**Pocket quadcopter with a Wi-Fi camera**

**Who and why**
- For teenagers and adults who fly at home and want a live picture on their phone.
- It travels in a coat pocket, in a case that already exists.

**Goals**
- Hover for 6 minutes on one charge, rated 3.7 V and 7.4 W.
- Still climb at the end of the charge.
- Live picture of 640 x 480 at 25 frames a second; picture and control to 25 m indoors.
- A mirror-bright red top that stands out on the shelf.

**Limits**
- Ready to fly, with propellers, battery and antennas, it fits the case: 80 x 80 x 40 mm inside.
- At most 30 g.
- Rooms up to 30 °C, also standing on a table with the picture running.
- A 1 m drop onto a wooden floor breaks nothing.

**Must fit**
- Our charger: two-pin plug, 2.0 mm pitch, 4.5 A.
- Our snap-on guards: a round seat 9.2 mm across below each rotor.

**Battery**
- The user takes it off and puts it back without tools.
- The bare cell comes out only with a screwdriver.
- The user can cut the power by hand.

**Volume and cost**
- 200,000 a year.
- Factory cost at most 9 USD without remote and charger, for a shop price near 35 USD.

**Our factory**
- A toy moulder with a small electronics line.
- Moulds open in a straight line, without slides; main walls under 0.9 mm don't fill reliably.
- No soldering on the final assembly line.

## Design

**What the brief comes down to**

Weight decides flight, so I aim for 25 g, not 30 g. Each rotor then carries 25 / 4 = 6.25 gf (61 mN) in hover. I estimate 32 gf in all from a nearly flat cell. That is 1.28 times 25 g, but only 1.07 times 30 g, which would hardly climb. A 1 m drop brings 0.025 x 9.81 x 1 = 0.25 J.

**1. Four rotors in an X**

In an 80 mm square with 1.6 mm between discs, an X takes 39.2 mm propellers. A plus layout takes only 32.2 mm, needs about 22% more ideal hover power, and puts a rotor in front of the camera. The X wins. I use 34.4 mm propellers at 36 mm pitch, 70.4 mm over the discs, which leaves 4.8 mm a side in the case.

**2. Brushed motors, direct drive**

Brushless motors would last longer, but each needs a three-phase driver. The cost aim rules them out, and gears add parts and noise. A bought 6 x 15 mm coreless motor needs one transistor.

- Ideal hover power: 0.061^1.5 / √(2 x 1.2 x 0.00093) = 0.32 W a rotor.
- At about 40% efficiency the shaft gives 0.8 W. At about 29,500 rpm (3,090 rad/s) that is 0.26 mN m.
- The motor is rated at 0.4 mN m and stalls at 1.5 mN m. Its own bushes carry the propeller.
- Stall torque at the can's 3 mm radius asks the seat for 0.5 N of grip. Whether the crush ribs keep that much after long warm running is to be tested.

**3. Motors sunk into the legs**

Each can stands 9.2 mm below the seam and 5.8 mm above it, so its housing is also the landing leg. The seat is 6.06 mm across. Three crush ribs narrow it to 5.91 mm for the 6.0 mm can, to stop it turning. Ledges carry the can, and the shell's dome traps it with 0.2 mm of end play, so it needs no glue. Four ribs outside the leg make the guard seat. With plain drafted ends, three would narrow to 9.05 mm across, and the corners of the inboard one would reach 4.7 mm from the axis, 0.1 mm too far. So all four are rounded to one circle, 9.18 to 9.22 mm across.

**4. Battery under the belly**

Inside the body, a 7.5 mm cell above the boards and camera flex would lift the crown to about 5.5 + 7.5 + 0.65 + 1.05 = 14.7 mm above the seam. The blades sweep from 11.9 mm, and the corners of a 17 x 21 mm cell reach 13.5 mm from the centre, where the discs begin at 8.3 mm. It would also need a door. A separate battery box under the belly avoids both, and stays 2.4 mm off the floor.

Four sprung posts hold it with square hooks that reach 0.47 mm under its wall. A landing can't ramp them open. As the box passes, a post bends by 1.5 x 1.15 x 0.47 / 7.7² = 1.4% strain, taken as uniform; its taper spreads this. To release the battery, a thumb slides it aft. The hooks' 30° ends lift them out in about 1 mm, then a key in the box's middle window wedges it down.

**5. Two shells that part at the seam**

Frame and shell meet on one flat plane, which also halves the camera barrel, so both moulds open straight. Loops, hooks and windows are formed where the mould halves shut on each other. Four loops catch the shell by 0.3 mm, and two screws clamp the flight board between bosses. Main walls are about 1 mm thick, just above the 0.9 mm limit.

**6. Antennas outside the mirror**

The red finish is lacquer over vacuum-coated aluminium, which would screen an antenna. Both antennas leave at the seam. The Wi-Fi one has about 26 mm of free core, and a shell rib pinches its 0.8 mm lead to 0.65 mm, to keep a pull off the solder. The radio one is only hooked through its board and soldered. What pull each stands has to be tested.

**7. Two stacked boards**

The X-shaped flight board reaches each motor. The Wi-Fi board sits 1.5 mm above it on the same two pegs and a link plug. Its 0.7 W crosses a soft pad into the flight board's copper: 0.0015 / (3 x 0.0084 x 0.008) = 7.4 K/W, about 5 K. The camera encodes its own JPEG frames.

**8. Current and wiring**

The 200 mAh, 25C cell can give 5 A. Full throttle takes about 3 A. An electronic fuse holds the four motors to 3.1 to 3.6 A together. The boards add up to about 0.7 A, so with blocked rotors the plug carries at most 4.3 A of its 4.5 A. Motor leads climb a groove in each leg to a keyed plug, which avoids soldering on the final line. The battery lead loops behind the tail to its plug. A pull tab of PET film sits round the plug, in front of its flange, and hangs down behind the battery.

**Making**

- Lower frame, battery box, battery cover: injection-moulded ABS, with draft on most faces along the pull.
- Upper shell: ABS from a polished mould, then metallised and lacquered.
- Propellers: moulded PA6, tough in a crash, in two hands. Edges are 0.3 mm so that they fill.
- Boards: etched FR4, placed and reflowed; antennas are soldered here.
- Thermal pad, barometer foam, cell tape, pull tab: die-cut sheet; the tab is then folded.
- Bought: motors, camera, cell with protection strip, connectors, and four equal 1.4 x 6 screws.

**Assembly**

1. Stick the barometer foam into the frame.
2. Lay the flight board, with its pad, over the pegs.
3. Push in the motors and press their plugs in from above.
4. Lower the Wi-Fi board onto its link socket.
5. Glue the camera into its cradle and plug in its flex.
6. Lead out the antennas, snap the shell on, and drive two screws from below.
7. Press on the propellers, like hands on the diagonals.
8. Tape the cell to the cover, snap the box over it, and drive two screws.
9. Push the battery up until it clicks. Slip the pull tab over the plug's nose, stick it to the flange, and plug the battery in.

For service, the battery comes off first, since it hides the body screws. Then the propellers are pulled, because their blades hold the shell down.

**Check against the brief**

- Case: met, 70.4 x 70.4 x 32.8 mm with antennas.
- Mass: met, 25 g with the present cell; to be worked out again with the larger cell and box.
- 3.7 V: met. 7.4 W: missed with the picture on. The motors take 4 x 0.49 x 3.7 = 7.25 W, the flight board 0.05 x 3.7 = 0.19 W and the Wi-Fi board up to 0.7 W, about 8.1 W. I see no cheap cure: will the buyer accept a higher rating?
- 6 minutes: missed with the picture on. 0.74 Wh / 7.4 W is 6 minutes only if the cell is emptied; at 8.1 W it is about 5.5. The cell must hold well over 8.1 x 0.1 / 3.7 = 0.219 Ah; its size has to be worked out, as its weight costs power and climb. The present cell fills its box, which must grow too.
- Climb at the end of the charge: to be tested; the margin is thin.
- Picture and 25 m range: to be tested.
- Red mirror top: met by the coating.
- 30 °C on a table: to be tested. I estimate 74 °C at the Wi-Fi processor, against its 85 °C limit.
- 1 m drop: missed until the box clamps the battery lead. A hard crash can throw the battery off onto its lead, and the jerk could tear and short the cell's tabs. The clamp's grip against that jerk has to be worked out, together with the larger box. The rest of the drop is to be tested.
- Charger plug: met, 2.0 mm pitch and 4.5 A.
- Guard seat: met, 9.2 mm across on all four ribs; whether the guards snap on well is to be tested.
- Battery without tools: met by the slide, which I estimate at 8 to 11 N. Cell only with a screwdriver: met by two screws.
- Power cut by hand: met by pulling the plug on its tab. Drawn by its short flange, the plug would bring fingers within 9 mm of turning blades. The tab's grip hangs 16 mm below them, and even flipped up the tab ends about 2.5 mm short of them. How well fingers hold it is to be tested.
- 200,000 a year: moulded, die-cut and bought parts suit it.
- 9 USD: not costed; the parts list has to be priced before release. Brushed direct drive, moulds without slides, snaps and one screw size serve it.
- Straight-opening moulds: met. The shut-offs at hooks, latches and vents lean little, so those blades will need upkeep.
- 0.9 mm main walls: met nominally. Slimmer domes would neck to about 0.6 mm at the motor step, so they bulge by 0.4 mm there and keep about 1 mm, like the other walls. Just above the step they are about 1.5 mm thick; whether that leaves a sink mark in the mirror is to be tested.
- No soldering on the final line: met. The camera is glued, but it unplugs, so the boards come out without it.

The model that follows doesn't have the lead clamp or the larger cell and box. Its release waits for them, for the priced parts list and for the buyer's answer on the rating.

design.py (build123d, millimetres) builds the pieces and their assembly, and ends with product, the parts list, where each made piece names the folder of its shop programs. Its other words: bodies: what moves as one, the first standing still; joins: how the copies of a body hold; joints: a tree, each at 0 in the pose drawn; flexible: thin and springy; cables: drawn only; order: each copy with the way it comes from, and how far; show: about six seconds of the product at work; yearly: how many are made in a year; spec: the ratings, loads, sizes and flows of such a product; drives: what moves each axis; balances: it walks, flies, swims or balances. Part 1 of 2:

FILE: design.py
"""Pocket quadcopter with a Wi-Fi camera. The nose points to -y, the aircraft's left to +x."""

import functools
import math

from build123d import *


# ---- Layout. Heights in shell and frame count from the seam between them.
PITCH = 36
ARM = PITCH / math.sqrt(2)  # centre to rotor axis
SEAM = 17  # above the floor
WALL = 1.05  # ABS needs 0.9 to fill, and draft takes the rest
DRAFT = 1
# name, bearing of the arm, angle of the blades, hand (1 turns anticlockwise from above)
ROTORS = [("front left", -45, -45, -1), ("rear left", 45, -46, 1), ("rear right", 135, -38, -1), ("front right", 225, -41, 1)]
PODS = [Rot(0, 0, bearing) * Pos(ARM, 0) for _, bearing, _, _ in ROTORS]  # x points outward

# ---- Coreless motor 6 x 15
MOTOR_D, MOTOR_L, MOTOR_EDGE = 6, 15, 0.2
SHAFT_D, SHAFT_L = 0.8, 5
MOTOR_NOSE_D, MOTOR_NOSE_H = 2.2, 0.5
MOTOR_CAP = 0.4  # the brush cap lies this far inside the can's rim
MOTOR_TOP, END_PLAY = 5.8, 0.2  # the shell closes over the longest can
MOTOR_FOOT = MOTOR_TOP - MOTOR_L
MOTOR_WIRE = 0.5

# ---- Thread-forming screw 1.4 x 6 and its bosses
SCREW_D, SCREW_L, SCREW_POINT, HEAD_D, HEAD_H = 1.4, 6, 1.1, 2.7, 1.15  # two diameters of full thread in each boss
PILOT_D, CLEAR_D, WELL_D = 1.1, 1.6, 3  # for a 1.4 screw in ABS
BOSS_D, WELL_BOSS_D, WELL_FLOOR = 3.2, 4.7, WALL
BODY_SCREWS, PILOT_DEPTH = [(-8, 0), (8, 0)], 7.7  # the shell's bosses are cored up to its wall

# ---- Upper shell. Contours: height, waist, reach along the arm, radius at the arm's end.
SHELL = [(0, 11.3, 25.6, 3.7), (1.6, 11.2, 25.4, 3.5), (3.2, 11.05, 25.1, 3.2), (4.6, 10.85, 24.2, 2.75),
         (5.8, 10.5, 22.3, 2.15), (7, 10, 19.4, 1.8), (8.2, 9.2, 16.2, 1.6), (9.3, 8, 12.8, 1.55),
         (10.2, 6.25, 9.1, 1.5), (10.8, 4, 5.4, 1.3), (11.05, 1.8, 2.4, 0.7)]
SHELL_ROOM = [(-0.4, 10.35, 24.65, 2.75), (1.4, 10.2, 24.4, 2.5), (2.9, 10.05, 24.1, 2.2), (4.1, 9.9, 23.2, 1.85),
              (5.2, 9.65, 21.15, 1.35), (6.3, 9.2, 18.45, 1.05), (7.3, 8.6, 15.7, 1), (8.3, 7.6, 12.6, 1.05),
              (9.15, 6.1, 9.1, 1.2), (9.75, 4, 5.5, 1.2), (10, 2.2, 3, 0.9)]
POD_R, POD_BLEND = 4.9, 0.8
DOME = [(POD_R, 0), (4.84, 1.6), (4.6, 3.3), (4.3, 5), (4, 6.3), (3.65, 7.4), (3.35, 9)]  # radius, height
RING_R, RING_TOP, RING_BORE = 2.6, 10.4, 1.7
DOME_ROOM = [(POD_R - WALL, 0), (3.8, 1.5), (3.6, 3), (3.06, 4.8), (3.04, MOTOR_TOP + END_PLAY), (2.45, MOTOR_TOP + END_PLAY), (2.35, 8)]
LUG_R, LUG_H, LUG_ARC = 5.35, 0.85, 46  # catches 0.3 deep, 0.15 under the loop's bar
VENTS, VENT_W = [((-4.6, 1.35), (-6, 0.75)), ((-5.8, 2.3), (-7.5, 1.55))], 0.5  # from the rotor axis
NOSE_W, NOSE_H, NOSE_ROOT, NOSE_FACE, NOSE_TIP = 7.2, 4.2, -9, -12.8, -14.3
BARREL_R, BEZEL_R, BEZEL_L = 3.15, 3.35, 0.8
RADIO_Y, WIFI_X, AERIAL_NOTCH = 4, -5.5, 1.3  # where the two antennas leave the seam
CLAMP_Y, CLAMP_W, CLAMP_GAP = 9.7, 1.1, 0.65  # a rib pinches the Wi-Fi antenna's 0.8 lead on board and rim
HOLD_DOWN_X, HOLD_DOWN_T = 5, 0.95  # a rib on each screw boss keeps the Wi-Fi board in its socket

# ---- Lower frame
BELLY = -4.2
FLOOR = BELLY + 1.1
TRAY = [(BELLY, 10.3, 24.6, 2.7), (-3.8, 10.8, 25.1, 3.2), (-2.8, 11.1, 25.4, 3.5), (-1.4, 11.2, 25.5, 3.6), (0, 11.3, 25.6, 3.7)]
TRAY_ROOM = [(FLOOR, 9.8, 24.1, 2.2), (-2.9, 10, 24.3, 2.4), (-2.3, 10.1, 24.4, 2.5), (-1.2, 10.2, 24.5, 2.6), (0.4, 10.3, 24.6, 2.7)]
CUP_R, CUP_Z = 4.3, -3.4
LEG_R, LEG_END = 3.56, -13.1
SLEEVE_R, RIB_R, RIB_W = 4, 4.6, 1.3
FOOT_R = 1.4
FOOT_CORE_D, LEG_FLOOR = 1.2, 1.3
SEAT_R, FUNNEL = (MOTOR_D + 0.06) / 2, -1.5  # clear of the 6 mm motor can
CRUSH, CRUSH_W, CRUSH_H = 0.09, 0.5, 7.6  # three crush ribs, this tight on its diameter; one ground core pin holds them to 0.04
NOTCH, NOTCH_TOP = [(2, -0.6), (5, -1.8), (5, 1.8), (2, 0.6)], -8.9
DUCT_R, DUCT_W, GROOVE_R, GROOVE_W = 4.6, 3.3, 3.6, 1.2  # the inboard rib takes the motor's leads
LEDGE_R = 2.6  # the can stands on this step
LOOP_IN, LOOP_OUT, LOOP_TOP, LOOP_ROUND, LOOP_ARC, WINDOW_ARC, WINDOW_TOP = 5.05, 6.05, 2.2, 0.6, 82, 56, 1
LOOP_KNEE, LOOP_FOOT = -2, -5
LOOP_RELIEF, RELIEF_SPARE = [(LOOP_IN - 0.03, -1.6), (4.8, -2.5), (4.4, -2.9)], 6  # the cup is notched behind each upright
CHIN_R, CHIN_W, CHIN_H = 3.2, 7.2, 3.6
REST_AT, REST_T = 17.2, 0.9  # ribs under the board's arms
PEGS, PEG_D, PEG_TOP, PEG_HOLE = [(8.2, -7.4), (-8.2, 7.4)], 1.5, 3.4, 1.6  # they place both boards
POST_Y, POST_W, POST_IN, POST_OUT, POST_END = 10.1, 3.6, 11.15, 12.3, -13.2
POST_TAPER = 0.35  # the outer face draws in by this much, so that the whole post springs
HOOK_TIP, HOOK_Z, HOOK_WINDOW, HOOK_PLAY = 10.4, -11.9, 9.65, 0.2  # square catches, 0.5 under the battery's wall
HOOK_FLAT, HOOK_RAMP = 2.5, 30  # the width of a hook's tip, and the slope of its two ends
BELLY_KEY_H, BELLY_KEY_PLAY, BELLY_KEY_LEAD, RELEASE = 0.9, 0.1, 0.35, 1.2  # RELEASE: the slide aft that frees the battery

# ---- Propeller; heights count from the hub's lower end
PROP_D, HUB_D, HUB_H, BLADE_Z = 34.4, 3.1, 7.5, 6.2
HUB_TIP_D, HUB_EYE_D, HUB_EYE_DEPTH = 1.7, 0.7, 1.5
HUB_GAP, HUB_END_D = 1.2, 2.6
PROP_BORE, BORE_RELIEF = 0.75, 0.86  # three flats press on the 0.8 motor shaft, relieved between; core pin ground to 0.01
BLADE_EDGE = 0.3  # blunt enough to fill in nylon
CAMBER = 0.06  # the mean line rises by this share of the chord
# radius, chord seen from above, blade angle, thickness; the angles give a pitch of 23
BLADE = [(0.9, 2.5, 30, 0.9), (2.5, 3.2, 31, 0.8), (4.5, 3.9, 30, 0.75), (7, 4.6, 25, 0.72), (10, 4.95, 20, 0.72), (12.5, 4.65, 17, 0.72),
         (14.5, 3.9, 15, 0.72), (15.9, 2.9, 14, 0.68), (16.8, 1.8, 13, 0.6), (PROP_D / 2, 0.7, 13, 0.5)]

# ---- Camera module
LENS_D, LENS_FACE, GLASS_D = 4.2, -14.4, 1.4
CAMERA_W, CAMERA_FRONT, CAMERA_BACK, HOLDER_D, HOLDER_FRONT = 6.5, -10.3, -7.9, 5, -11.5
CAMERA_PLAY, CRADLE_TOP, CRADLE_LEAD = 0.1, -1, 0.4  # glue gap; the cradle and its lead-in
FLEX_W, FLEX_T, FLEX_BEND, FLEX_LOOP = 5.6, 0.12, 0.6, 1.6  # the loop gives its plug slack

# ---- Boards
BOARD_T = 0.8
BOARD_PLAN, BOARD_REACH = (10, 24.3, 2.45), 21
BOARD_NOTCH_W, BOARD_NOTCH_Y = 7.4, -7.3
LEAD_HOLE, PIN_HOLE = 0.6, 0.8
RADIO_FEED, WIFI_FEED, WIFI_SHIELD = (9, RADIO_Y), (WIFI_X, -0.9), (WIFI_X, 0.7)
WIFI_W, WIFI_L, WIFI_NOTCH_R = 19.4, 18, 1.9
THERMAL_PAD, PROCESSOR_Y = (8.4, 8, 1.75), 2.9  # width, length, free thickness; it lies under the Wi-Fi processor
BARO_AT, BARO_FOAM = (-5.3, -4.4), (3.5, 3.5, 2)

# ---- Board-to-board pairs, DF40 at 0.4 pitch and 1.5 high
STACK_PITCH, STACK_H, STACK_SOCKET, STACK_PLUG = 0.4, 1.5, (2.6, 2.9, 1.15), (1.5, 1.85, 1.15)  # length over that of the ways, width, height
LINK_WAYS, LINK_AT = 10, (-6, -4.4)
CAMERA_WAYS, CAMERA_SOCKET_AT = 20, (0, -4.2)
WIFI_Z = STACK_H

# ---- Motor plug and socket, ACH with two ways at 1.2 pitch
MOTOR_SOCKET, MOTOR_PLUG, MOTOR_SOCKET_AT, MOTOR_PITCH = (4.3, 4.2, 1.4), (3.4, 3, 1.15), 17.4, 1.2  # length, width, height
LEAD_LOOP = 2.4  # the socket faces inboard, and this loop gives the leads their slack

# ---- Battery plug and socket, two pins at 2.0 pitch; y counts from the socket's back
PIN_PITCH, PIN_D, PIN_Y = 2, 0.5, 0.7
SOCKET_W, SOCKET_H, SOCKET_L, SOCKET_Y, SOCKET_BACK = 5.4, 3.7, 4.6, 7.5, 1.4
PLUG_W, PLUG_H, PLUG_L, FLANGE = 4.2, 2.5, 7, (5, 3.2, 0.7)
KEY_W, KEY_H = 0.8, 0.3
PULL_T, PULL_NECK, PULL_GRIP, PULL_AFT, PULL_END = 0.25, (-3.1, -0.7), (-4.9, 1.1, -6.5), 7.75, -10.3  # the plug's tab: it passes beside the leads and ends below the blades even when flipped up
BATTERY_WIRE, RADIO_WIRE, WHIP_D = 1.15, 0.8, 0.45

# ---- Battery; heights count from its underside
BOX_W, BOX_L, BOX_H, BOX_WALL, BOX_R, BOX_DRAFT = 21.8, 28.4, 10.4, WALL, 0.9, 0.55
BOX_Y, BOX_Z = 1, SEAM + BELLY - BOX_H
SLOTS, SLOT_L, SLOT_W, SLOT_R = (-9.6, -4.1, 1.4), 13.4, 3.6, 1
EXIT_W, EXIT_L, EXIT_Y = 5.4, 4.4, 9.6
SIDE_LATCH_Y = -3
LATCHES = [Pos(x, y) * Rot(0, 0, turn) for x, y, turn in  # x points outward
           ((0, -BOX_L / 2, -90), (0, BOX_L / 2, 90), (BOX_W / 2, SIDE_LATCH_Y, 0), (-BOX_W / 2, SIDE_LATCH_Y, 180))]
LATCH_W, LATCH_BAR, SLIT_AT, SLIT_W, SLIT_H = 4.4, 1.9, 3.55, 0.5, 4.2
BARB_H, BARB_OUT, BARB_PLAY, TAB_W, TAB_T, COVER_PLAY = 2.4, 0.5, 0.15, 5.6, 1.2, 0.05
BOX_SCREWS, WELL_DEPTH = [(-7.3, 11.4), (7.3, 11.4)], 1.3
CELL_W, CELL_L, CELL_T, CELL_Y = 17, 21, 7.5, -1.3  # size 751721, with its sealed end; 0.65 is free above it for swelling
STRIP_W, STRIP_L, STRIP_T, SEAL_T = 14, 3, 5, 0.6  # the protection board lies on the sealed end, under tape
CELL_TAPE = (12, 14, 0.15)

ON_FLOOR = (Align.CENTER, Align.CENTER, Align.MIN)


def on_arm(bearing, along, aside=0):
    """Where a point of that arm lies in plan."""
    turn = math.radians(bearing)
    return along * math.cos(turn) - aside * math.sin(turn), along * math.sin(turn) + aside * math.cos(turn)


def star(z, waist, reach, radius):
    """The body's contour at height z: four concave sides, tangent to four round arm ends."""
    k = (reach - radius) / math.sqrt(2)
    side = (k**2 + (waist - k) ** 2 - radius**2) / (2 * (radius + k - waist))
    share = side / (side + radius)
    x, y, tip = k * share, waist + side + (k - waist - side) * share, reach / math.sqrt(2)
    arcs = [Edge.make_three_point_arc((-x, y, z), (0, waist, z), (x, y, z)), Edge.make_three_point_arc((x, y, z), (tip, tip, z), (y, x, z))]
    return Wire([arc.rotate(Axis.Z, -turn) for turn in (0, 90, 180, 270) for arc in arcs])


def body(contours):
    return Solid.make_loft([star(*row) for row in contours])


def turned(points, arc=360, middle=0):
    """A profile of (radius, height) turned about z, through an arc with its middle at that bearing."""
    with BuildPart() as part:
        with BuildSketch(Plane.XZ.rotated((0, 0, middle - arc / 2))):
            Polygon(*points, align=None)
        revolve(axis=Axis.Z, revolution_arc=arc)
    return part.part


def block(x0, x1, y0, y1, z0, z1, draft=DRAFT, radius=0):
    """A block that stands on z0 and narrows toward z1."""
    with BuildPart() as part:
        with BuildSketch(Plane.XY.offset(z0)):
            with Locations(((x0 + x1) / 2, (y0 + y1) / 2)):
                RectangleRounded(x1 - x0, y1 - y0, radius) if radius else Rectangle(x1 - x0, y1 - y0)
        extrude(amount=z1 - z0, taper=draft)
    return part.part


def pin(d, z0, z1, draft=0.6):
    """A round boss or core pin, d across at z0, that narrows toward z1."""
    return turned([(0, z0), (d / 2, z0), (d / 2 - abs(z1 - z0) * math.tan(math.radians(draft)), z1), (0, z1)])


def pilot(mouth, floor):
    """The cored hole for a screw, with its lead-in."""
    way, r = math.copysign(1, floor - mouth), PILOT_D / 2
    return turned([(0, mouth), (SCREW_D / 2, mouth), (r + 0.02, mouth + 0.3 * way), (r + 0.02 - abs(floor - mouth) / 100, floor), (0, floor)])


def across(points, width):
    """A profile of (x, z), drawn out along y."""
    with BuildPart() as part:
        with BuildSketch(Plane.XZ):
            Polygon(*points, align=None)
        extrude(amount=width / 2, both=True)
    return part.part


def half_barrel(points, side):
    """A profile of (radius, y) turned about the camera's axis, above the seam (side 1) or below it."""
    with BuildPart() as part:
        with BuildSketch():
            Polygon(*[(-side * r, y) for r, y in points], align=None)
        revolve(axis=Axis.Y, revolution_arc=180)
    return part.part


def lens_bore():
    """The seat for the camera's lens and its holder."""
    lens, holder, step = LENS_D / 2 + CAMERA_PLAY, HOLDER_D / 2 + CAMERA_PLAY, HOLDER_FRONT - CAMERA_PLAY
    with BuildPart() as part:
        with BuildSketch():
            Polygon((0, CAMERA_FRONT), (holder, CAMERA_FRONT), (holder, step), (lens, step), (lens, LENS_FACE - 0.5), (0, LENS_FACE - 0.5), align=None)
        revolve(axis=Axis.Y)
    return part.part


def camera_pocket(z0, z1, lead=0):
    """The room for the camera's square base; with a lead-in, it narrows by that much from z0 to z1."""
    half = CAMERA_W / 2 + CAMERA_PLAY + lead
    return block(-half, half, CAMERA_FRONT - CAMERA_PLAY - lead, CAMERA_BACK + CAMERA_PLAY + lead, z0, z1, math.degrees(math.atan(lead / abs(z1 - z0))))


def dome():
    with BuildPart() as part:
        with BuildSketch(Plane.XZ) as profile:
            with BuildLine():
                Spline(*DOME)
                Polyline(DOME[-1], (RING_R + 0.03, DOME[-1][1]), (RING_R, RING_TOP), (0, RING_TOP), (0, 0), DOME[0])
            make_face()
            fillet([v for v in profile.vertices() if v.X > DOME[-1][0] - 0.1 and v.Y > 1], 0.45)
            fillet([v for v in profile.vertices() if v.X > 1 and v.Y > RING_TOP - 0.1], 0.25)
        revolve(axis=Axis.Z)
        add(turned([(POD_R - 0.5, 0), (LUG_R, 0), (LUG_R, LUG_H), (POD_R - 0.5, LUG_H)], LUG_ARC))
    return part.part


def vents():
    with BuildPart() as part:
        with BuildSketch(Plane.XY.offset(2)):
            for side in (1, -1):
                for (x0, y0), (x1, y1) in VENTS:
                    SlotCenterPoint(((x0 + x1) / 2, side * (y0 + y1) / 2), (x1, side * y1), VENT_W)
        extrude(amount=7, taper=-0.6)
    return part.part


def pod_roots(edges):
    """The edges in which the arms run into the pods."""
    rising = [edge for edge in edges if edge.geom_type == GeomType.BSPLINE and (edge @ 0.5).Z > 0.1]
    gap = lambda edge, t: min(((edge @ t) - pod.position).project_to_plane(Plane.XY).length for pod in PODS)
    return [edge for edge in rising if all(DOME[-1][0] < gap(edge, t) < POD_R + 0.01 for t in (0, 0.5, 1)) and (edge @ 0.5).project_to_plane(Plane.XY).length < ARM]


@functools.cache
def make_upper_shell():
    with BuildPart() as room:
        add(body(SHELL_ROOM))
        with Locations(*BODY_SCREWS):  # screw bosses, each tied to the wall
            add(pin(BOSS_D, 0, RING_TOP, draft=-0.6), mode=Mode.SUBTRACT)
        with PolarLocations(BODY_SCREWS[1][0], 2):
            add(block(0, 3, -0.72, 0.72, RING_TOP, 0), mode=Mode.SUBTRACT)
        with PolarLocations(HOLD_DOWN_X, 2):
            add(block(0, 2.2, -HOLD_DOWN_T / 2, HOLD_DOWN_T / 2, WIFI_Z + BOARD_T, RING_TOP, draft=-0.6), mode=Mode.SUBTRACT)
        add(block(WIFI_X - CLAMP_W / 2, WIFI_X + CLAMP_W / 2, CLAMP_Y, 13, 0, RING_TOP, draft=-0.6), mode=Mode.SUBTRACT)
        with Locations(*BODY_SCREWS):
            add(pilot(0, PILOT_DEPTH))
    with BuildPart() as shell:
        add(body(SHELL))
        with Locations(*PODS):
            add(dome())
        fillet(pod_roots(shell.edges()), POD_BLEND)
        add(block(-NOSE_W / 2, NOSE_W / 2, NOSE_FACE, NOSE_ROOT, 0, NOSE_H, draft=4, radius=0.8))
        add(half_barrel([(0, HOLDER_FRONT), (BARREL_R, HOLDER_FRONT), (BARREL_R, NOSE_TIP + BEZEL_L), (BEZEL_R, NOSE_TIP + BEZEL_L),
                         (BEZEL_R, NOSE_TIP + 0.25), (BEZEL_R - 0.25, NOSE_TIP), (0, NOSE_TIP)], 1))
        add(room.part, mode=Mode.SUBTRACT)
        with Locations(*PODS):  # the dome guides the can's upper end, and its step traps it
            add(turned([(0, 0), *DOME_ROOM, (RING_BORE, DOME_ROOM[-1][1]), (RING_BORE, RING_TOP), (0, RING_TOP)]), mode=Mode.SUBTRACT)
            add(vents(), mode=Mode.SUBTRACT)
        add([camera_pocket(0, CAMERA_W / 2 + CAMERA_PLAY), lens_bore()], mode=Mode.SUBTRACT)
        add(shell_notches(), mode=Mode.SUBTRACT)
    return shell.part


def shell_notches():
    """Ways through the rim: in the tail for socket and Wi-Fi antenna, on the left for the radio antenna."""
    half = AERIAL_NOTCH / 2
    return [block(-SOCKET_W / 2 - 0.25, SOCKET_W / 2 + 0.25, 9, 13, 0, SOCKET_H + 0.4),
            block(WIFI_X - half - 0.15, WIFI_X + half + 0.15, 9, 13, 0, CLAMP_GAP, draft=0),
            block(10, 13, RADIO_Y - half - 0.15, RADIO_Y + half - 0.15, 0, AERIAL_NOTCH - 0.2, draft=0)]


def leg_notches():
    """Four notches in the leg's end, which leave a cross."""
    with BuildPart() as part:
        with BuildSketch(Plane.XY.offset(LEG_END)):
            with PolarLocations(0, 4):
                Polygon(*NOTCH, align=None)
        extrude(amount=NOTCH_TOP - LEG_END, taper=DRAFT)
    return part.part


def leg():
    with BuildPart() as part:
        add(turned([(0, -SEAM), (FOOT_R - 0.4, -SEAM), (FOOT_R - 0.06, -SEAM + 0.35), (FOOT_R, LEG_END), (LEG_R - 0.2, LEG_END), (LEG_R, LEG_END + 0.2),
                    (SLEEVE_R, MOTOR_FOOT), (SLEEVE_R + 0.07, CUP_Z - 0.5), (CUP_R, CUP_Z), (POD_R - 0.2, -1.3), (POD_R, 0), (0, 0)]))
        seat = pin(2 * RIB_R + 0.06, 0, LEG_END, draft=0.25)  # rounds all four ribs to 9.2 across where a guard sits
        with PolarLocations(0, 3, -90, 270):  # ribs that take a guard's ring
            add(block(SEAT_R - 0.5, RIB_R + 0.15, -RIB_W / 2, RIB_W / 2, -1.5, NOTCH_TOP, draft=0.6, radius=RIB_W / 2 - 0.05) & seat)
        add(block(-DUCT_R - 0.15, -1, -DUCT_W / 2, DUCT_W / 2, CUP_Z, NOTCH_TOP, draft=0.6, radius=0.8) & seat)
        add(leg_notches(), mode=Mode.SUBTRACT)
        add(clip_loop())
    return part.part


def at_uprights(profile, spare=0):
    """A profile of (radius, height), turned through the arc of each of the loop's two uprights and so many degrees more on either side; the flanks have draft."""
    near, far = WINDOW_ARC / 2 - spare, LOOP_ARC / 2 + spare
    with BuildPart() as wedges:
        with BuildSketch(Plane.XY.offset(WINDOW_TOP)):
            for side in (1, -1):
                Polygon(*[on_arm(side * turn, radius) for radius, turn in ((2, near), (7, near), (7, far), (2, far))[::side]], align=None)
        extrude(amount=LOOP_FOOT - WINDOW_TOP, taper=0.6)
        add(turned(profile, 180), mode=Mode.INTERSECT)
    return wedges.solids()


def clip_loop():
    """A bar with a lead-in, on two sprung uprights that stand free of the cup."""
    with BuildPart() as bar:
        add(turned([(LOOP_IN, WINDOW_TOP), (LOOP_OUT, WINDOW_TOP), (LOOP_OUT, LOOP_TOP), (LOOP_IN, LOOP_TOP)], LOOP_ARC))
        fillet(bar.edges().group_by(Axis.Z)[-1].filter_by(GeomType.LINE), LOOP_ROUND)
        add(turned([(0, WINDOW_TOP + 0.4), (LOOP_IN, WINDOW_TOP + 0.4), (LUG_R + 0.15, LOOP_TOP), (0, LOOP_TOP)], WINDOW_ARC), mode=Mode.SUBTRACT)
        add(at_uprights([(SLEEVE_R, LOOP_FOOT), (LOOP_OUT - 0.03, LOOP_KNEE), (LOOP_OUT, WINDOW_TOP), (LOOP_IN, WINDOW_TOP), *LOOP_RELIEF, (SLEEVE_R, LOOP_RELIEF[-1][1])]))
    return bar.part


def loop_reliefs():
    return at_uprights([(SEAT_R - 0.5, WINDOW_TOP), (LOOP_IN, WINDOW_TOP), *LOOP_RELIEF, (SEAT_R - 0.5, LOOP_RELIEF[-1][1])], RELIEF_SPARE)


def crush_rib():
    """A V whose crest, at x = 0, yields before the sleeve is strained; it runs out into the wall as a lead-in."""
    with BuildPart() as part:
        with BuildSketch():
            Polygon((0, -0.03), (0.4, -CRUSH_W / 2), (0.4, CRUSH_W / 2), (0, 0.03), align=None)
        extrude(amount=CRUSH_H, dir=(0, 0, 1))
        add(across([(0, CRUSH_H - 1.2), (0.4, CRUSH_H), (0, CRUSH_H)], 2 * CRUSH_W), mode=Mode.SUBTRACT)
    return part.part


def leg_room():
    """Motor seat with its funnel and ribs, the lead groove, and the room under the can."""
    with BuildPart() as part:
        add(turned([(0, 0), (POD_R - WALL, 0), (POD_R - WALL - 0.15, FUNNEL + 0.9), (SEAT_R + 0.075, FUNNEL),
                    (SEAT_R, MOTOR_FOOT), (LEDGE_R, MOTOR_FOOT), (LEDGE_R - 0.1, LEG_END + LEG_FLOOR), (FOOT_CORE_D / 2, LEG_END + LEG_FLOOR),
                    (FOOT_CORE_D / 2 - 0.03, LEG_END - 0.3), (0, LEG_END - 0.3)]))
        with Locations((0, 0, MOTOR_FOOT)), PolarLocations((MOTOR_D - CRUSH) / 2, 3):
            add(crush_rib(), mode=Mode.SUBTRACT)
        add(block(-GROOVE_R - 0.06, -1, -GROOVE_W / 2 - 0.06, GROOVE_W / 2 + 0.06, FLOOR + 0.5, NOTCH_TOP, draft=0.8))
        add(block(-GROOVE_R - 0.9, -1, -GROOVE_W / 2 - 0.9, GROOVE_W / 2 + 0.9, FLOOR + 0.5, FLOOR - 0.5, draft=45))  # its lead-in
        add(loop_reliefs())
    return part.part


POSTS = [Pos(0, y) * Rot(0, 0, turn) for y in (-POST_Y, POST_Y) for turn in (0, 180)]


def hook_window():
    """The room over a battery hook, open through the belly."""
    return across([(HOOK_WINDOW, FLOOR + 0.3), (POST_IN, FLOOR + 0.3), (POST_IN - 0.1, HOOK_Z), (HOOK_WINDOW + 0.1, HOOK_Z)], POST_W + 0.2)


def hook_plan(tip, out):
    """A hook or its notch seen from above, from the tip outward: both ends are ramps."""
    half = HOOK_FLAT / 2
    flare = half + (out - tip) / math.tan(math.radians(HOOK_RAMP))
    return [(tip, -half), (out, -flare), (out, flare), (tip, half)]


def post():
    """A sprung, tapered post; its hook has a lead-in below and a square face above, which a landing can't open."""
    with BuildPart() as part:
        with BuildSketch():
            Polygon(*hook_plan(HOOK_TIP, POST_OUT), align=None)
        extrude(amount=-POST_END, dir=(0, 0, -1))
        add(block(HOOK_TIP - 0.3, POST_OUT, -POST_W / 2, POST_W / 2, BELLY + 0.5, POST_END), mode=Mode.INTERSECT)
        add(across([(POST_OUT, BELLY + 0.5), (POST_OUT - POST_TAPER, POST_END), (POST_OUT, POST_END)], POST_W), mode=Mode.SUBTRACT)
        fillet(part.edges().group_by(Axis.Z)[0].sort_by(Axis.X)[-1], 0.5)
        add(across([(HOOK_WINDOW, HOOK_Z), (HOOK_TIP, HOOK_Z), (HOOK_TIP, HOOK_Z - 0.2), (POST_IN - 0.1, POST_END), (HOOK_WINDOW, POST_END)], POST_W), mode=Mode.SUBTRACT)
    return part.part


def belly_key():
    """It enters the battery's middle window, places it at the sides and rear and refuses it reversed. Its front ramp wedges the battery off when that is slid aft."""
    length, width, rear = SLOT_L - 2 * BELLY_KEY_PLAY, SLOT_W - BELLY_KEY_PLAY - RELEASE, BOX_Y + SLOTS[1] + SLOT_W / 2 - BELLY_KEY_PLAY
    with BuildPart() as part:
        for z, lead, ramp, corner in ((BELLY, 0, 0, SLOT_R), (BELLY - BELLY_KEY_H, BELLY_KEY_LEAD, BELLY_KEY_H, SLOT_R / 2)):
            with BuildSketch(Plane.XY.offset(z)), Locations((0, rear - lead)):
                RectangleRounded(length - 2 * lead, width - lead - ramp, corner, align=(Align.CENTER, Align.MAX))
        loft()
    return part.part


@functools.cache
def make_lower_frame():
    with BuildPart() as room:
        add(body(TRAY_ROOM))
        with Locations(*BODY_SCREWS):  # the board lies on these bosses
            add(pin(WELL_D + 2 * WALL, BELLY, -BOARD_T), mode=Mode.SUBTRACT)
        with PolarLocations(BODY_SCREWS[1][0], 2):
            add(block(0, 3, -1.7, 1.7, BELLY, -BOARD_T), mode=Mode.SUBTRACT)
        with PolarLocations(REST_AT, 4, 45):
            add(block(-REST_T / 2 - 0.05, REST_T / 2 + 0.05, -4, 4, BELLY, -BOARD_T), mode=Mode.SUBTRACT)
        cradle = CAMERA_PLAY + WALL + 0.1
        add(block(-CAMERA_W / 2 - cradle, CAMERA_W / 2 + cradle, NOSE_FACE, CAMERA_BACK + cradle, BELLY, CRADLE_TOP), mode=Mode.SUBTRACT)
    with BuildPart() as frame:
        add(body(TRAY))
        with Locations(*PODS):
            add(leg())
        with Locations(*POSTS):
            add(post())
        add(belly_key())
        add(block(-CHIN_W / 2 - 0.1, CHIN_W / 2 + 0.1, NOSE_FACE, NOSE_ROOT, 0, -CHIN_H, draft=3, radius=0.8))
        add(half_barrel([(0, HOLDER_FRONT), (CHIN_R, HOLDER_FRONT), (CHIN_R, NOSE_TIP + 0.25), (CHIN_R - 0.25, NOSE_TIP), (0, NOSE_TIP)], -1))
        add(room.part, mode=Mode.SUBTRACT)
        with Locations(*PODS):
            add(leg_room(), mode=Mode.SUBTRACT)
        with Locations(*POSTS):
            add(hook_window(), mode=Mode.SUBTRACT)
        add([camera_pocket(-CAMERA_W / 2, 0), lens_bore()], mode=Mode.SUBTRACT)
        add(camera_pocket(CRADLE_TOP, CRADLE_TOP - 1.5 * CRADLE_LEAD, CRADLE_LEAD) & block(-9, 9, CAMERA_FRONT + 0.3, 0, BELLY, 0), mode=Mode.SUBTRACT)
        with Locations(*PEGS):
            add(turned([(0, FLOOR - 0.2), (PEG_D / 2, FLOOR - 0.2), (PEG_D / 2 - 0.06, PEG_TOP - 0.6), (PEG_D / 2 - 0.35, PEG_TOP), (0, PEG_TOP)]))
        with Locations(*BODY_SCREWS):
            add(pin(WELL_D, BELLY, -BOARD_T - WELL_FLOOR), mode=Mode.SUBTRACT)
            Cylinder(CLEAR_D / 2, -2 * BELLY, mode=Mode.SUBTRACT)
    return frame.part


def blade_point(radius, y, angle, hand, lift=0):
    """A point over the blade's chord line."""
    return Vector(radius, y, BLADE_Z + hand * y * math.tan(math.radians(angle)) + lift)


def blade_face(station, hand, side):
    """The section's back (side 1), its hollow face (-1) or its mean line (0), from the leading edge to the trailing one."""
    radius, chord, angle, thick = station
    lifts = ((0.5, side * BLADE_EDGE / 2), (0.08, CAMBER * chord + side * thick / 2), (-0.5, side * BLADE_EDGE / 2))
    return Edge.make_spline([blade_point(radius, hand * share * chord, angle, hand, lift) for share, lift in lifts], parameters=[0, 0.5, 1])


def blade(hand):
    """A thin cambered section, thickest a little ahead of the middle."""
    sections = []
    for station in BLADE:
        back, face = (blade_face(station, hand, side) for side in (1, -1))
        sections.append(Wire([back, Edge.make_line(back @ 1, face @ 1), face, Edge.make_line(face @ 0, back @ 0)]))
    return Solid.make_loft(sections)


def propeller(hand):
    r, grip = HUB_D / 2, SHAFT_L - HUB_GAP
    tip = HUB_H + math.sqrt(r**2 - HUB_TIP_D**2 / 4)
    with BuildPart() as prop:
        with BuildSketch(Plane.YZ):
            with BuildLine():
                Polyline((r, HUB_H), (r, BLADE_Z - 1.2), (HUB_END_D / 2, 0), (PROP_BORE / 2 + 0.3, 0), (PROP_BORE / 2 - 0.05, 0.35), (0, 0.35), (0, tip), (HUB_TIP_D / 2, tip))
                RadiusArc((HUB_TIP_D / 2, tip), (r, HUB_H), r)
            make_face()
        revolve(axis=Axis.Z)
        with BuildSketch():
            Circle(BORE_RELIEF / 2)
            RegularPolygon(PROP_BORE / 2, 3, major_radius=False, mode=Mode.INTERSECT)
        extrude(amount=grip, mode=Mode.SUBTRACT)
        add(pin(HUB_EYE_D, tip, tip - HUB_EYE_DEPTH), mode=Mode.SUBTRACT)
        with PolarLocations(0, 2):
            add(blade(hand))
    return prop.part


def make_propeller_a():
    return propeller(-1)


def make_propeller_b():
    return propeller(1)


def latch_slot():
    """The slot over a latch's bar, in which the cover's barb lies."""
    return block(-BOX_WALL - 0.15, 1, -LATCH_W / 2, LATCH_W / 2, LATCH_BAR, BOX_H, draft=-BOX_DRAFT)


def hook_notch():
    """The notch for one of the frame's hooks. Both its ends are ramps: they draw the battery home, and lift the hook out when it is slid aft."""
    half, floor = HOOK_FLAT / 2, HOOK_TIP - 0.1
    with BuildPart() as part:
        with BuildSketch():
            Polygon((floor - 0.6, -half), *hook_plan(floor, BOX_W / 2 + 0.1), (floor - 0.6, half), align=None)
        extrude(amount=SEAM + HOOK_Z + HOOK_PLAY - BOX_Z, dir=(0, 0, 1))
    return part.part


def box_notches():
    """Notches in the box's lower rim: the slits beside each latch, and those for the hooks."""
    slits = [block(-BOX_WALL - 0.3, 0.3, at - SLIT_W / 2, at + SLIT_W / 2, 0, SLIT_H, BOX_DRAFT) for at in (-SLIT_AT, SLIT_AT)]
    return [place * slit for place in LATCHES for slit in slits] + [Pos(0, -BOX_Y) * place * hook_notch() for place in POSTS]


@functools.cache
def make_battery_box():
    x, y, roof = BOX_W / 2, BOX_L / 2, BOX_H - BOX_WALL
    with BuildPart() as room:
        add(block(-x + BOX_WALL, x - BOX_WALL, -y + BOX_WALL, y - BOX_WALL, 0, roof, BOX_DRAFT, 0.45))
        fillet(room.edges().group_by(Axis.Z)[-1], 0.3)
    with BuildPart() as box:
        add(block(-x, x, -y, y, 0, BOX_H, BOX_DRAFT, BOX_R))
        fillet(box.edges().group_by(Axis.Z)[-1], 0.5)
        add(room.part, mode=Mode.SUBTRACT)
        with Locations(*BOX_SCREWS):
            add(pin(WELL_BOSS_D, roof, BOX_H - WELL_DEPTH - WELL_FLOOR))
            add(pin(WELL_D, BOX_H, BOX_H - WELL_DEPTH), mode=Mode.SUBTRACT)
            Cylinder(CLEAR_D / 2, BOX_H, align=ON_FLOOR, mode=Mode.SUBTRACT)
        with BuildSketch(Plane.XY.offset(roof)):
            with Locations(*[(0, at) for at in SLOTS]):
                RectangleRounded(SLOT_L, SLOT_W, SLOT_R)
            with Locations((0, EXIT_Y)):  # the leads' window
                RectangleRounded(EXIT_W, EXIT_L, 0.5)
        extrude(amount=BOX_WALL, mode=Mode.SUBTRACT)
        with Locations(*LATCHES):
            add(latch_slot(), mode=Mode.SUBTRACT)
        add(box_notches(), mode=Mode.SUBTRACT)
    return box.part


@functools.cache
def make_battery_cover():
    inset = BOX_WALL + COVER_PLAY
    x, y, catch = BOX_W / 2 - inset, BOX_L / 2 - inset, LATCH_BAR + BARB_PLAY
    boss_top = BOX_H - WELL_DEPTH - WELL_FLOOR
    with BuildPart() as tab:
        add(block(-inset - TAB_T, -inset, -TAB_W / 2, TAB_W / 2, BOX_WALL, BOX_H - BOX_WALL, BOX_DRAFT))
        chamfer(tab.edges().group_by(Axis.Z)[-1].sort_by(Axis.X)[-1], 0.3)
    with BuildPart() as cover:
        add(block(-x, x, -y, y, 0, BOX_WALL, draft=0, radius=0.4))
        with Locations(*LATCHES):  # tabs, which stop against the box's roof, and their barbs
            add(tab.part)
            add(across([(-inset - 0.3, catch), (BARB_OUT - BOX_WALL, catch), (BARB_OUT - BOX_WALL, catch + 0.8), (-inset - 0.3, catch + BARB_H + 0.7)], LATCH_W - 0.3))
        with Locations(*BOX_SCREWS):
            add(pin(BOSS_D + 0.1, BOX_WALL, boss_top))
            add(pilot(boss_top, BOX_WALL + 0.3), mode=Mode.SUBTRACT)
    return cover.part


SOCKET_PINS = [(side * PIN_PITCH / 2, SOCKET_Y + PIN_Y) for side in (-1, 1)]


def camera_notch():
    with BuildSketch() as plan:
        with Locations((0, BOARD_NOTCH_Y)):
            RectangleRounded(BOARD_NOTCH_W, 6, 0.6, align=(Align.CENTER, Align.MAX))
    return plan.sketch


def flight_board_outline():
    with BuildSketch() as plan:
        add(Face(star(0, *BOARD_PLAN)))
        Rectangle(2 * BOARD_REACH, 2 * BOARD_REACH, rotation=45, mode=Mode.INTERSECT)
        add(camera_notch(), mode=Mode.SUBTRACT)
    return plan.sketch


def make_flight_board():
    with BuildPart() as board:
        extrude(flight_board_outline(), amount=BOARD_T, dir=(0, 0, 1))
        for places, d in ((BODY_SCREWS, CLEAR_D), (PEGS, PEG_HOLE), (SOCKET_PINS, PIN_HOLE), ([RADIO_FEED], LEAD_HOLE)):
            with Locations(*places):
                Hole(d / 2)
    return board.part


def wifi_board_outline():
    with BuildSketch() as plan:
        RectangleRounded(WIFI_W, WIFI_L, 0.8)
        with Locations(*[(x + math.copysign(1, x), y) for x, y in BODY_SCREWS]):  # the shell's bosses pass here
            SlotCenterToCenter(2, 2 * WIFI_NOTCH_R, mode=Mode.SUBTRACT)
        with Locations((0, SOCKET_Y - 0.3)):  # and the battery socket here
            RectangleRounded(SOCKET_W + 0.8, 4, 0.5, align=(Align.CENTER, Align.MIN), mode=Mode.SUBTRACT)
        add(camera_notch(), mode=Mode.SUBTRACT)
    return plan.sketch


def make_wifi_board():
    with BuildPart() as board:
        extrude(wifi_board_outline(), amount=BOARD_T)
        with Locations(*PEGS):
            Hole(PEG_HOLE / 2)
    return board.part


def pad(width, length, thickness):
    with BuildPart() as part:
        with BuildSketch():
            RectangleRounded(width, length, 0.6)
        extrude(amount=thickness)
    return part.part


def make_thermal_pad():
    return pad(*THERMAL_PAD)


def make_barometer_foam():
    return pad(*BARO_FOAM)


def make_cell_tape():
    return pad(*CELL_TAPE)


def make_pull_tab():
    """Folded film, placed like the plug: a ring before its flange, a step under it, and a tongue that hangs behind the battery."""
    face, step = PLUG_L - FLANGE[2], -FLANGE[1] / 2 - 0.8
    (x0, x1), (left, right, grip) = PULL_NECK, PULL_GRIP
    with BuildPart() as tab:
        for sides in ((x0, -x0, face - PULL_T, face, step, 0.2 - step),
                      (x0, x1, face - PULL_T, PULL_AFT, step, step + PULL_T),
                      (x0, x1, PULL_AFT - PULL_T, PULL_AFT, PULL_END, step + PULL_T),
                      (left, right, PULL_AFT - PULL_T, PULL_AFT, PULL_END, grip)):
            add(block(*sides, draft=0))
        add(plug_body(0.1), mode=Mode.SUBTRACT)
    return tab.part


# ---- Bought parts

def make_motor_can():
    with BuildPart() as can:
        with Locations((0, 0, -MOTOR_L)):
            Cylinder(MOTOR_D / 2, MOTOR_L, align=ON_FLOOR)
        fillet(can.edges().group_by(Axis.Z)[-1], MOTOR_EDGE)
        Cylinder(MOTOR_NOSE_D / 2, MOTOR_NOSE_H, align=ON_FLOOR)  # front bush
        with Locations((0, 0, -MOTOR_L)):
            Cylinder(MOTOR_D / 2 - 0.5, MOTOR_CAP, align=ON_FLOOR, mode=Mode.SUBTRACT)
        with Locations((0, 0, MOTOR_NOSE_H)):
            Hole(SHAFT_D / 2 + 0.03, MOTOR_L - 1.5)
    return can.part


def make_motor_shaft():
    with BuildPart() as shaft:
        with Locations((0, 0, MOTOR_NOSE_H + 1.5 - MOTOR_L)):
            Cylinder(SHAFT_D / 2, SHAFT_L + MOTOR_L - 1.5 - MOTOR_NOSE_H, align=ON_FLOOR)
        chamfer(shaft.edges().group_by(Axis.Z)[-1], 0.1)
    return shaft.part


def make_camera():
    """Looks along +z, from the sensor's back at z = 0."""
    base, holder, length = (CAMERA_BACK - y for y in (CAMERA_FRONT, HOLDER_FRONT, LENS_FACE))
    with BuildPart() as camera:
        Box(CAMERA_W, CAMERA_W, base, align=ON_FLOOR)
        add(turned([(0, base), (HOLDER_D / 2, base), (HOLDER_D / 2, holder), (LENS_D / 2, holder), (LENS_D / 2, length - 0.2), (LENS_D / 2 - 0.2, length),
                    (LENS_D / 2 - 0.8, length), (GLASS_D / 2, length - 0.35), (GLASS_D / 2, length - 0.9), (0, length - 0.9)]))
    return camera.part


def make_camera_lens():
    seat = CAMERA_BACK - LENS_FACE - 0.9
    with BuildPart() as lens:
        with Locations((0, 0, seat)):
            Cylinder(GLASS_D / 2, 0.7, align=ON_FLOOR)
        fillet(lens.edges().group_by(Axis.Z)[-1], 0.2)
    return lens.part


def make_camera_flex():
    """Up the camera's back, through a loop, and over its plug; heights count from the camera's axis."""
    back, top = CAMERA_BACK + FLEX_T / 2, WIFI_Z + BOARD_T + STACK_H + FLEX_T / 2
    fall = back + 2 * FLEX_BEND + 0.1
    with BuildPart() as flex:
        with BuildSketch(Plane.YZ):
            with BuildLine() as run:
                FilletPolyline((back, 0), (back, top + FLEX_LOOP), (fall, top + FLEX_LOOP), (fall, top), (CAMERA_SOCKET_AT[1] + 1.5, top), radius=FLEX_BEND)
            trace(run.line, line_width=FLEX_T)
        extrude(amount=FLEX_W / 2, both=True)
    return flex.part


def stack_plug(ways, grip=0):
    """It hangs from the face that carries it, at z = 0."""
    ends, width, height = STACK_PLUG
    with BuildPart() as part:
        Box(ways / 2 * STACK_PITCH + ends - grip, width - grip, height, align=(Align.CENTER, Align.CENTER, Align.MAX))
    return part.part


def stack_socket(ways):
    ends, width, height = STACK_SOCKET
    with BuildPart() as part:
        Box(ways / 2 * STACK_PITCH + ends, width, height, align=ON_FLOOR)
        with Locations((0, 0, STACK_H)):
            add(stack_plug(ways, 0.03), mode=Mode.SUBTRACT)
        chamfer(part.faces().sort_by(Axis.Z)[-1].inner_wires()[0].edges(), 0.3)
    return part.part


def make_link_plug():
    return stack_plug(LINK_WAYS)


def make_link_socket():
    return stack_socket(LINK_WAYS)


def make_camera_plug():
    return stack_plug(CAMERA_WAYS)


def make_camera_socket():
    return stack_socket(CAMERA_WAYS)


def motor_plug(grip=0):
    """As it lies in its socket, which it enters from above. The leads leave toward +x; an ear on one side keys it."""
    length, width, height = MOTOR_PLUG
    with BuildPart() as part:
        with BuildSketch(Plane.XY.offset(MOTOR_SOCKET[2] - height)), Locations((MOTOR_SOCKET[0] / 2, 0)):
            Rectangle(length, width - grip, align=(Align.MAX, Align.CENTER))
            with Locations((-length / 2, width / 2)):
                Rectangle(0.8 - grip, 0.6 - grip)
        extrude(amount=height)
    return part.part


def make_motor_plug():
    with BuildPart() as plug:
        add(motor_plug())
        chamfer(plug.edges().group_by(Axis.Z)[0].filter_by(Axis.X), 0.25)
    return plug.part


def make_motor_socket():
    with BuildPart() as socket:
        Box(*MOTOR_SOCKET, align=ON_FLOOR)
        add(motor_plug(0.03), mode=Mode.SUBTRACT)
    return socket.part


def plug_body(play):
    """The keyed nose of the plug, about its axis y."""
    with BuildPart() as part:
        Box(PLUG_W + play, PLUG_L, PLUG_H + play, align=(Align.CENTER, Align.MIN, Align.CENTER))
        with Locations((0, 0, PLUG_H / 2)):
            Box(KEY_W + play, PLUG_L, 2 * KEY_H + play, align=(Align.CENTER, Align.MIN, Align.CENTER))
    return part.part


def make_socket():
    with BuildPart() as socket:
        Box(SOCKET_W, SOCKET_L, SOCKET_H, align=(Align.CENTER, Align.MIN, Align.MIN))
        with Locations((0, SOCKET_BACK, SOCKET_H / 2)):
            add(plug_body(-0.03), mode=Mode.SUBTRACT)
        with Locations(*[(x, y - SOCKET_Y, -BOARD_T - 0.6) for x, y in SOCKET_PINS]):
            Cylinder(PIN_D / 2, BOARD_T + 0.6, align=ON_FLOOR)
    return socket.part


def make_plug():
    with BuildPart() as plug:
        add(plug_body(0))
        with Locations((0, PLUG_L - FLANGE[2] / 2, 0)):
            Box(FLANGE[0], FLANGE[2], FLANGE[1])
        with Locations(*[(x, PLUG_L - 2.4, PLUG_H / 2) for x in (-1.25, 1.25)]):  # windows of the contacts' lances
            Box(0.8, 1.2, 0.6, mode=Mode.SUBTRACT)
    return plug.part


def make_cell():
    """The wound body, and the flat sealed end behind it."""
    with BuildPart() as cell:
        with Locations((0, -STRIP_L / 2)):
            Box(CELL_W, CELL_L - STRIP_L, CELL_T, align=ON_FLOOR)
        fillet(cell.edges().filter_by(Axis.Y), 1.5)
        fillet(cell.faces().sort_by(Axis.Y)[0].edges(), 0.6)
        with Locations((0, (CELL_L - STRIP_L) / 2, CELL_T - STRIP_T - SEAL_T - 0.3)):
            Box(CELL_W, STRIP_L, SEAL_T, align=ON_FLOOR)
    return cell.part


def make_cell_strip():
    with BuildPart() as strip:
        with Locations((0, (CELL_L - STRIP_L) / 2, CELL_T - STRIP_T - 0.3)):
            Box(STRIP_W, STRIP_L, STRIP_T, align=ON_FLOOR)
        fillet(strip.edges().group_by(Axis.Z)[-1].filter_by(Axis.Y), 1.4)
    return strip.part


def make_screw():
    with BuildPart() as screw:
        add(turned([(0, -SCREW_L), (0.3, -SCREW_L), (SCREW_D / 2, SCREW_POINT - SCREW_L), (SCREW_D / 2, 0), (HEAD_D / 2, 0), (HEAD_D / 2, HEAD_H - 0.45),
                    (HEAD_D / 2 - 0.45, HEAD_H), (0, HEAD_H)]))
        with Locations(*[Pos(0, 0, HEAD_H) * Rot(0, 0, turn) for turn in (0, 90)]):
            Box(1.5, 0.35, 1.2, mode=Mode.SUBTRACT)
    return screw.part


# ---- Assembly

AT_SEAM, AT_BOX = Pos(0, 0, SEAM), Pos(0, BOX_Y, BOX_Z)
CELL_Z = BOX_WALL + CELL_TAPE[2]
PLUG_AT = Vector(0, SOCKET_Y + SOCKET_BACK, SEAM + SOCKET_H / 2)
UP, DOWN, AFT, FORE = (0, 0, 1), (0, 0, -1), (0, 1, 0), (0, -1, 0)

def cable(d, finish, *points):
    return {"d": d, "finish": finish, "through": [["airframe", [round(v, 2) for v in at], [round(v, 3) for v in way]] for at, way in points]}


def motor_lead(bearing, side, finish):
    """From the brush cap, round under the can, up the leg's groove, over its socket and back into the plug."""
    inward, outward, foot = (*on_arm(bearing, -1), 0), (*on_arm(bearing, 1), 0), SEAM + MOTOR_FOOT
    start, groove = ARM + 0.2, ARM - (MOTOR_D / 2 + GROOVE_R) / 2
    bend, aside, apart = (start - groove) / 2, side * (MOTOR_WIRE / 2 + 0.03), side * MOTOR_PITCH / 2
    mouth, entry = MOTOR_SOCKET_AT - MOTOR_SOCKET[0] / 2, SEAM + MOTOR_SOCKET[2] - MOTOR_PLUG[2] / 2
    return cable(MOTOR_WIRE, finish,
                 ((*on_arm(bearing, start, aside), foot + MOTOR_CAP), DOWN),
                 ((*on_arm(bearing, start, aside), foot - 0.3), DOWN),
                 ((*on_arm(bearing, start - bend, aside), foot - 0.3 - bend), inward),
                 ((*on_arm(bearing, groove, aside), foot - 0.3), UP),
                 ((*on_arm(bearing, groove, aside), entry + LEAD_LOOP - bend), UP),
                 ((*on_arm(bearing, groove - bend, aside), entry + LEAD_LOOP), inward),
                 ((*on_arm(bearing, mouth, apart), entry + LEAD_LOOP), inward),
                 ((*on_arm(bearing, mouth - LEAD_LOOP / 2, apart), entry + LEAD_LOOP / 2), DOWN),
                 ((*on_arm(bearing, mouth, apart), entry), outward))


def battery_lead(side, swing, finish):
    """From the protection strip, up through the box's window, in a loop behind the tail, into the plug."""
    x, start, end = side * PIN_PITCH / 2, BOX_Y + CELL_Y + CELL_L / 2, PLUG_AT.Y + PLUG_L
    return cable(BATTERY_WIRE, finish,
                 ((x, start - 0.2, BOX_Z + CELL_Z + CELL_T - 1.5), (0, 0.5, 0.85)),
                 ((x, start + 1.9, BOX_Z + BOX_H + 0.2), (0, 0.65, 0.75)),
                 ((x + 2.4, start + 5.6 + swing, BOX_Z + BOX_H + 1.1), (0.8, 0.6, -0.1)),
                 ((x + 7.2 + 2.1 * swing, end + 1.9 + 1.1 * swing, SEAM - 1.4), (0.1, 0.4, 0.9)),
                 ((x + 3.6 + swing, end + 3.2 + swing, PLUG_AT.Z), (-1, 0, 0)),
                 ((x, end, PLUG_AT.Z), (0, -1, 0)))


def radio_antenna():
    """Its core is hooked through the flight board and soldered; it leaves the left seam and points forward and down. A coil at its foot tunes it."""
    z, way = SEAM + RADIO_WIRE / 2 + 0.03, (10, -5.4, -2.7)
    return cable(RADIO_WIRE, "black pvc", ((*RADIO_FEED, z), (1, 0, 0)), ((11.4, RADIO_Y - 0.15, z), (1, -0.2, 0)),
                 ((13.2, 3.1, z - 0.3), way), ((21.8, -1.5, z - 2.6), way))


def wifi_antenna():
    """A black coaxial lead, soldered under the Wi-Fi board and pinched in the tail's seam; its white core stands free for a quarter wave."""
    under, pinched, joint, way = SEAM + WIFI_Z - RADIO_WIRE / 2 - 0.03, SEAM + CLAMP_GAP / 2, (-2.3, 18, SEAM + 1.7), (0.72, 0.68, 0.1)
    return [cable(RADIO_WIRE, "black pvc", ((*WIFI_FEED, under), AFT), ((WIFI_X, 4, under), AFT), ((WIFI_X, CLAMP_Y - 0.5, pinched), AFT), ((WIFI_X, 12.5, pinched), AFT), (joint, way)),
            cable(WHIP_D, "white pvc", (joint, way), ((2.4, 21.9, SEAM + 2), (0.79, 0.61, 0)), ((18.3, 33.9, SEAM + 2), (0.8, 0.6, 0)))]


if __name__ == "__main__":
    can, shaft, screw = make_motor_can(), make_motor_shaft(), make_screw()
    props = {-1: make_propeller_a(), 1: make_propeller_b()}
    motors = [Pos(0, 0, SEAM + MOTOR_TOP) * pod for pod in PODS]
    hubs = [(Pos(*on_arm(bearing, ARM), SEAM + MOTOR_TOP + HUB_GAP) * Rot(0, 0, angle), hand) for _, bearing, angle, hand in ROTORS]
    at_camera, at_cell = Pos(0, CAMERA_BACK, SEAM) * Rot(90, 0, 0), AT_BOX * Pos(0, CELL_Y, CELL_Z)
    on_arms = [AT_SEAM * Rot(0, 0, bearing) * Pos(MOTOR_SOCKET_AT, 0) * Rot(0, 0, 180) for _, bearing, _, _ in ROTORS]
    at_camera_socket, motor_socket, plug = AT_SEAM * Pos(*CAMERA_SOCKET_AT, WIFI_Z + BOARD_T), make_motor_socket(), make_motor_plug()
    assembly = Compound(children=[
        AT_SEAM * make_lower_frame(),  # Lower frame-1
        AT_SEAM * make_upper_shell(),  # Upper shell-1
        *[place * can for place in motors],  # Motor
        *[place * shaft for place in motors],  # Motor shaft
        *[place * props[hand] for place, hand in hubs if hand < 0],  # Propeller A
        *[place * props[hand] for place, hand in hubs if hand > 0],  # Propeller B
        Pos(0, 0, SEAM - BOARD_T) * make_flight_board(),  # Flight board-1
        Pos(0, SOCKET_Y, SEAM) * make_socket(),  # Battery socket-1
        Pos(*BARO_AT, SEAM + FLOOR) * make_barometer_foam(),  # Barometer foam-1
        *[place * motor_socket for place in on_arms],  # Motor socket
        *[place * plug for place in on_arms],  # Motor plug
        Pos(*LINK_AT, SEAM) * make_link_socket(),  # Link socket-1
        Pos(*LINK_AT, SEAM + WIFI_Z) * make_link_plug(),  # Link plug-1
        Pos(0, PROCESSOR_Y, SEAM) * make_thermal_pad(),  # Thermal pad-1
        Pos(0, 0, SEAM + WIFI_Z) * make_wifi_board(),  # Wi-Fi board-1
        at_camera * make_camera(),  # Camera-1
        at_camera * make_camera_lens(),  # Camera lens-1
        AT_SEAM * make_camera_flex(),  # Camera flex-1
        at_camera_socket * make_camera_socket(),  # Camera socket-1
        at_camera_socket * Pos(0, 0, STACK_H) * make_camera_plug(),  # Camera plug-1
        *[Pos(x, y, SEAM - BOARD_T - WELL_FLOOR) * Rot(180, 0, 0) * screw for x, y in BODY_SCREWS],  # Screw
        AT_BOX * make_battery_box(),  # Battery box-1
        AT_BOX * make_battery_cover(),  # Battery cover-1
        AT_BOX * Pos(0, CELL_Y - STRIP_L / 2, BOX_WALL) * make_cell_tape(),  # Cell tape-1
        at_cell * make_cell(),  # Cell-1
        at_cell * make_cell_strip(),  # Cell protection strip-1
        *[AT_BOX * Pos(x, y, BOX_H - WELL_DEPTH) * screw for x, y in BOX_SCREWS],  # Screw
        Pos(PLUG_AT) * make_plug(),  # Battery plug-1
        Pos(PLUG_AT) * make_pull_tab(),  # Pull tab-1
    ])

MOTOR = "coreless motor 6 x 15, shaft 0.8, 3.7 V, 1.2 ohm, 0.8 A, 59000 rpm"
CELL = "lithium polymer pouch cell 751721, 3.7 V, 200 mAh, 25C, with 4.5 A protection board, its thermistor, and leads"
CAMERA = "camera module 6.5 x 6.5, OV2640 with JPEG encoder, 640 x 480 at 25 frames a second, flex with 20-way DF40 plug"
PROPELLERS = ["Propeller A-1", "Propeller B-1", "Propeller A-2", "Propeller B-2"]
MOTOR_SOCKETS, MOTOR_PLUGS = ([f"Motor {part}-{k + 1}" for k in range(4)] for part in ("socket", "plug"))
LEAD_COLOURS = {-1: ("red pvc", "blue pvc"), 1: ("white pvc", "black pvc")}
FLIGHT = [(2, 2, 2, 2), (2, 3, 3, 2), (2, 2, 3, 3), (3, 2, 3, 2)]
NAMES = [name for name, *_ in ROTORS]

product = {
    "name": "Pocket quadcopter with Wi-Fi camera",
    "yearly": 200000,
    "balances": True,  # it flies
    "pieces": {
        "Lower frame": {"folder": "lower_frame", "material": "ABS", "finish": "white plastic"},
        "Upper shell": {"folder": "upper_shell", "material": "ABS", "finish": "#c80f18 chrome"},  # vacuum aluminium under red lacquer
        "Propeller A": {"folder": "propeller_a", "material": "PA6", "finish": "#2c2e30 plastic"},
        "Propeller B": {"folder": "propeller_b", "material": "PA6", "finish": "#2c2e30 plastic"},
        "Battery box": {"folder": "battery_box", "material": "ABS", "finish": "white plastic"},
        "Battery cover": {"folder": "battery_cover", "material": "ABS", "finish": "white plastic"},
        "Flight board": {"folder": "flight_board", "material": "FR4", "finish": "green plastic"},
        "Wi-Fi board": {"folder": "wifi_board", "material": "FR4", "finish": "green plastic"},
        "Thermal pad": {"folder": "thermal_pad", "material": "silicone", "finish": "grey rubber"},  # soft ceramic-filled gap filler of 3 W/m K
        "Barometer foam": {"folder": "barometer_foam", "material": "foam", "finish": "black foam"},
        "Cell tape": {"folder": "cell_tape", "material": "PET", "finish": "clear"},
        "Pull tab": {"folder": "pull_tab", "material": "PET", "finish": "white plastic"},
        "Motor": {"bought": MOTOR, "material": "steel, nickel plated", "finish": "nickel", "grams": 1.9},  # bought as two of each sense of rotation
        "Motor shaft": {"bought": MOTOR, "material": "stainless steel", "finish": "steel", "grams": 0.1},
        "Camera": {"bought": CAMERA, "material": "plastic", "finish": "black plastic", "grams": 0.3},
        "Camera lens": {"bought": CAMERA, "material": "glass", "finish": "clear", "grams": 0.01},
        "Camera flex": {"bought": CAMERA, "material": "polyimide and copper", "finish": "#c87818 plastic", "grams": 0.01, "flexible": True},
        "Camera plug": {"bought": CAMERA, "material": "plastic", "finish": "black plastic", "grams": 0.02},
        "Camera socket": {"bought": "board-to-board socket DF40C-20DS, 0.4 pitch", "material": "plastic", "finish": "black plastic", "grams": 0.03},
        "Link socket": {"bought": "board-to-board socket DF40C-10DS, 0.4 pitch, 0.3 A a way", "material": "plastic", "finish": "black plastic", "grams": 0.02},
        "Link plug": {"bought": "board-to-board plug DF40C-10DP, 0.4 pitch, 0.3 A a way", "material": "plastic", "finish": "black plastic", "grams": 0.01},
        "Motor socket": {"bought": "two-pin socket BM02B-ACHSS, 1.2 pitch, keyed, 2.5 A", "material": "plastic", "finish": "white plastic", "grams": 0.03},
        "Motor plug": {"bought": "two-pin crimp plug ACHR-02V, 1.2 pitch, keyed, 2.5 A", "material": "plastic", "finish": "white plastic", "grams": 0.02},
        "Cell": {"bought": CELL, "material": "foil pouch, lithium polymer", "finish": "silver foil", "grams": 5},
        "Cell protection strip": {"bought": CELL, "material": "circuit board under polyimide tape", "finish": "#d89a1c plastic", "grams": 0.4},
        "Battery socket": {"bought": "two-pin socket, 2.0 pitch, right angle, solid pins, keyed, 4.5 A", "material": "PA6", "finish": "#d8201c plastic", "grams": 0.12},
        "Battery plug": {"bought": "two-pin crimp plug, 2.0 pitch, keyed, 4.5 A", "material": "PA6", "finish": "#d8201c plastic", "grams": 0.12},
        "Screw": {"bought": "TAPPING 1.4x6", "finish": "blackened steel"},
    },
    "bodies": {"airframe": ["Lower frame-1"], **{f"{name} rotor": [f"Motor shaft-{k + 1}", PROPELLERS[k]] for k, name in enumerate(NAMES)}},
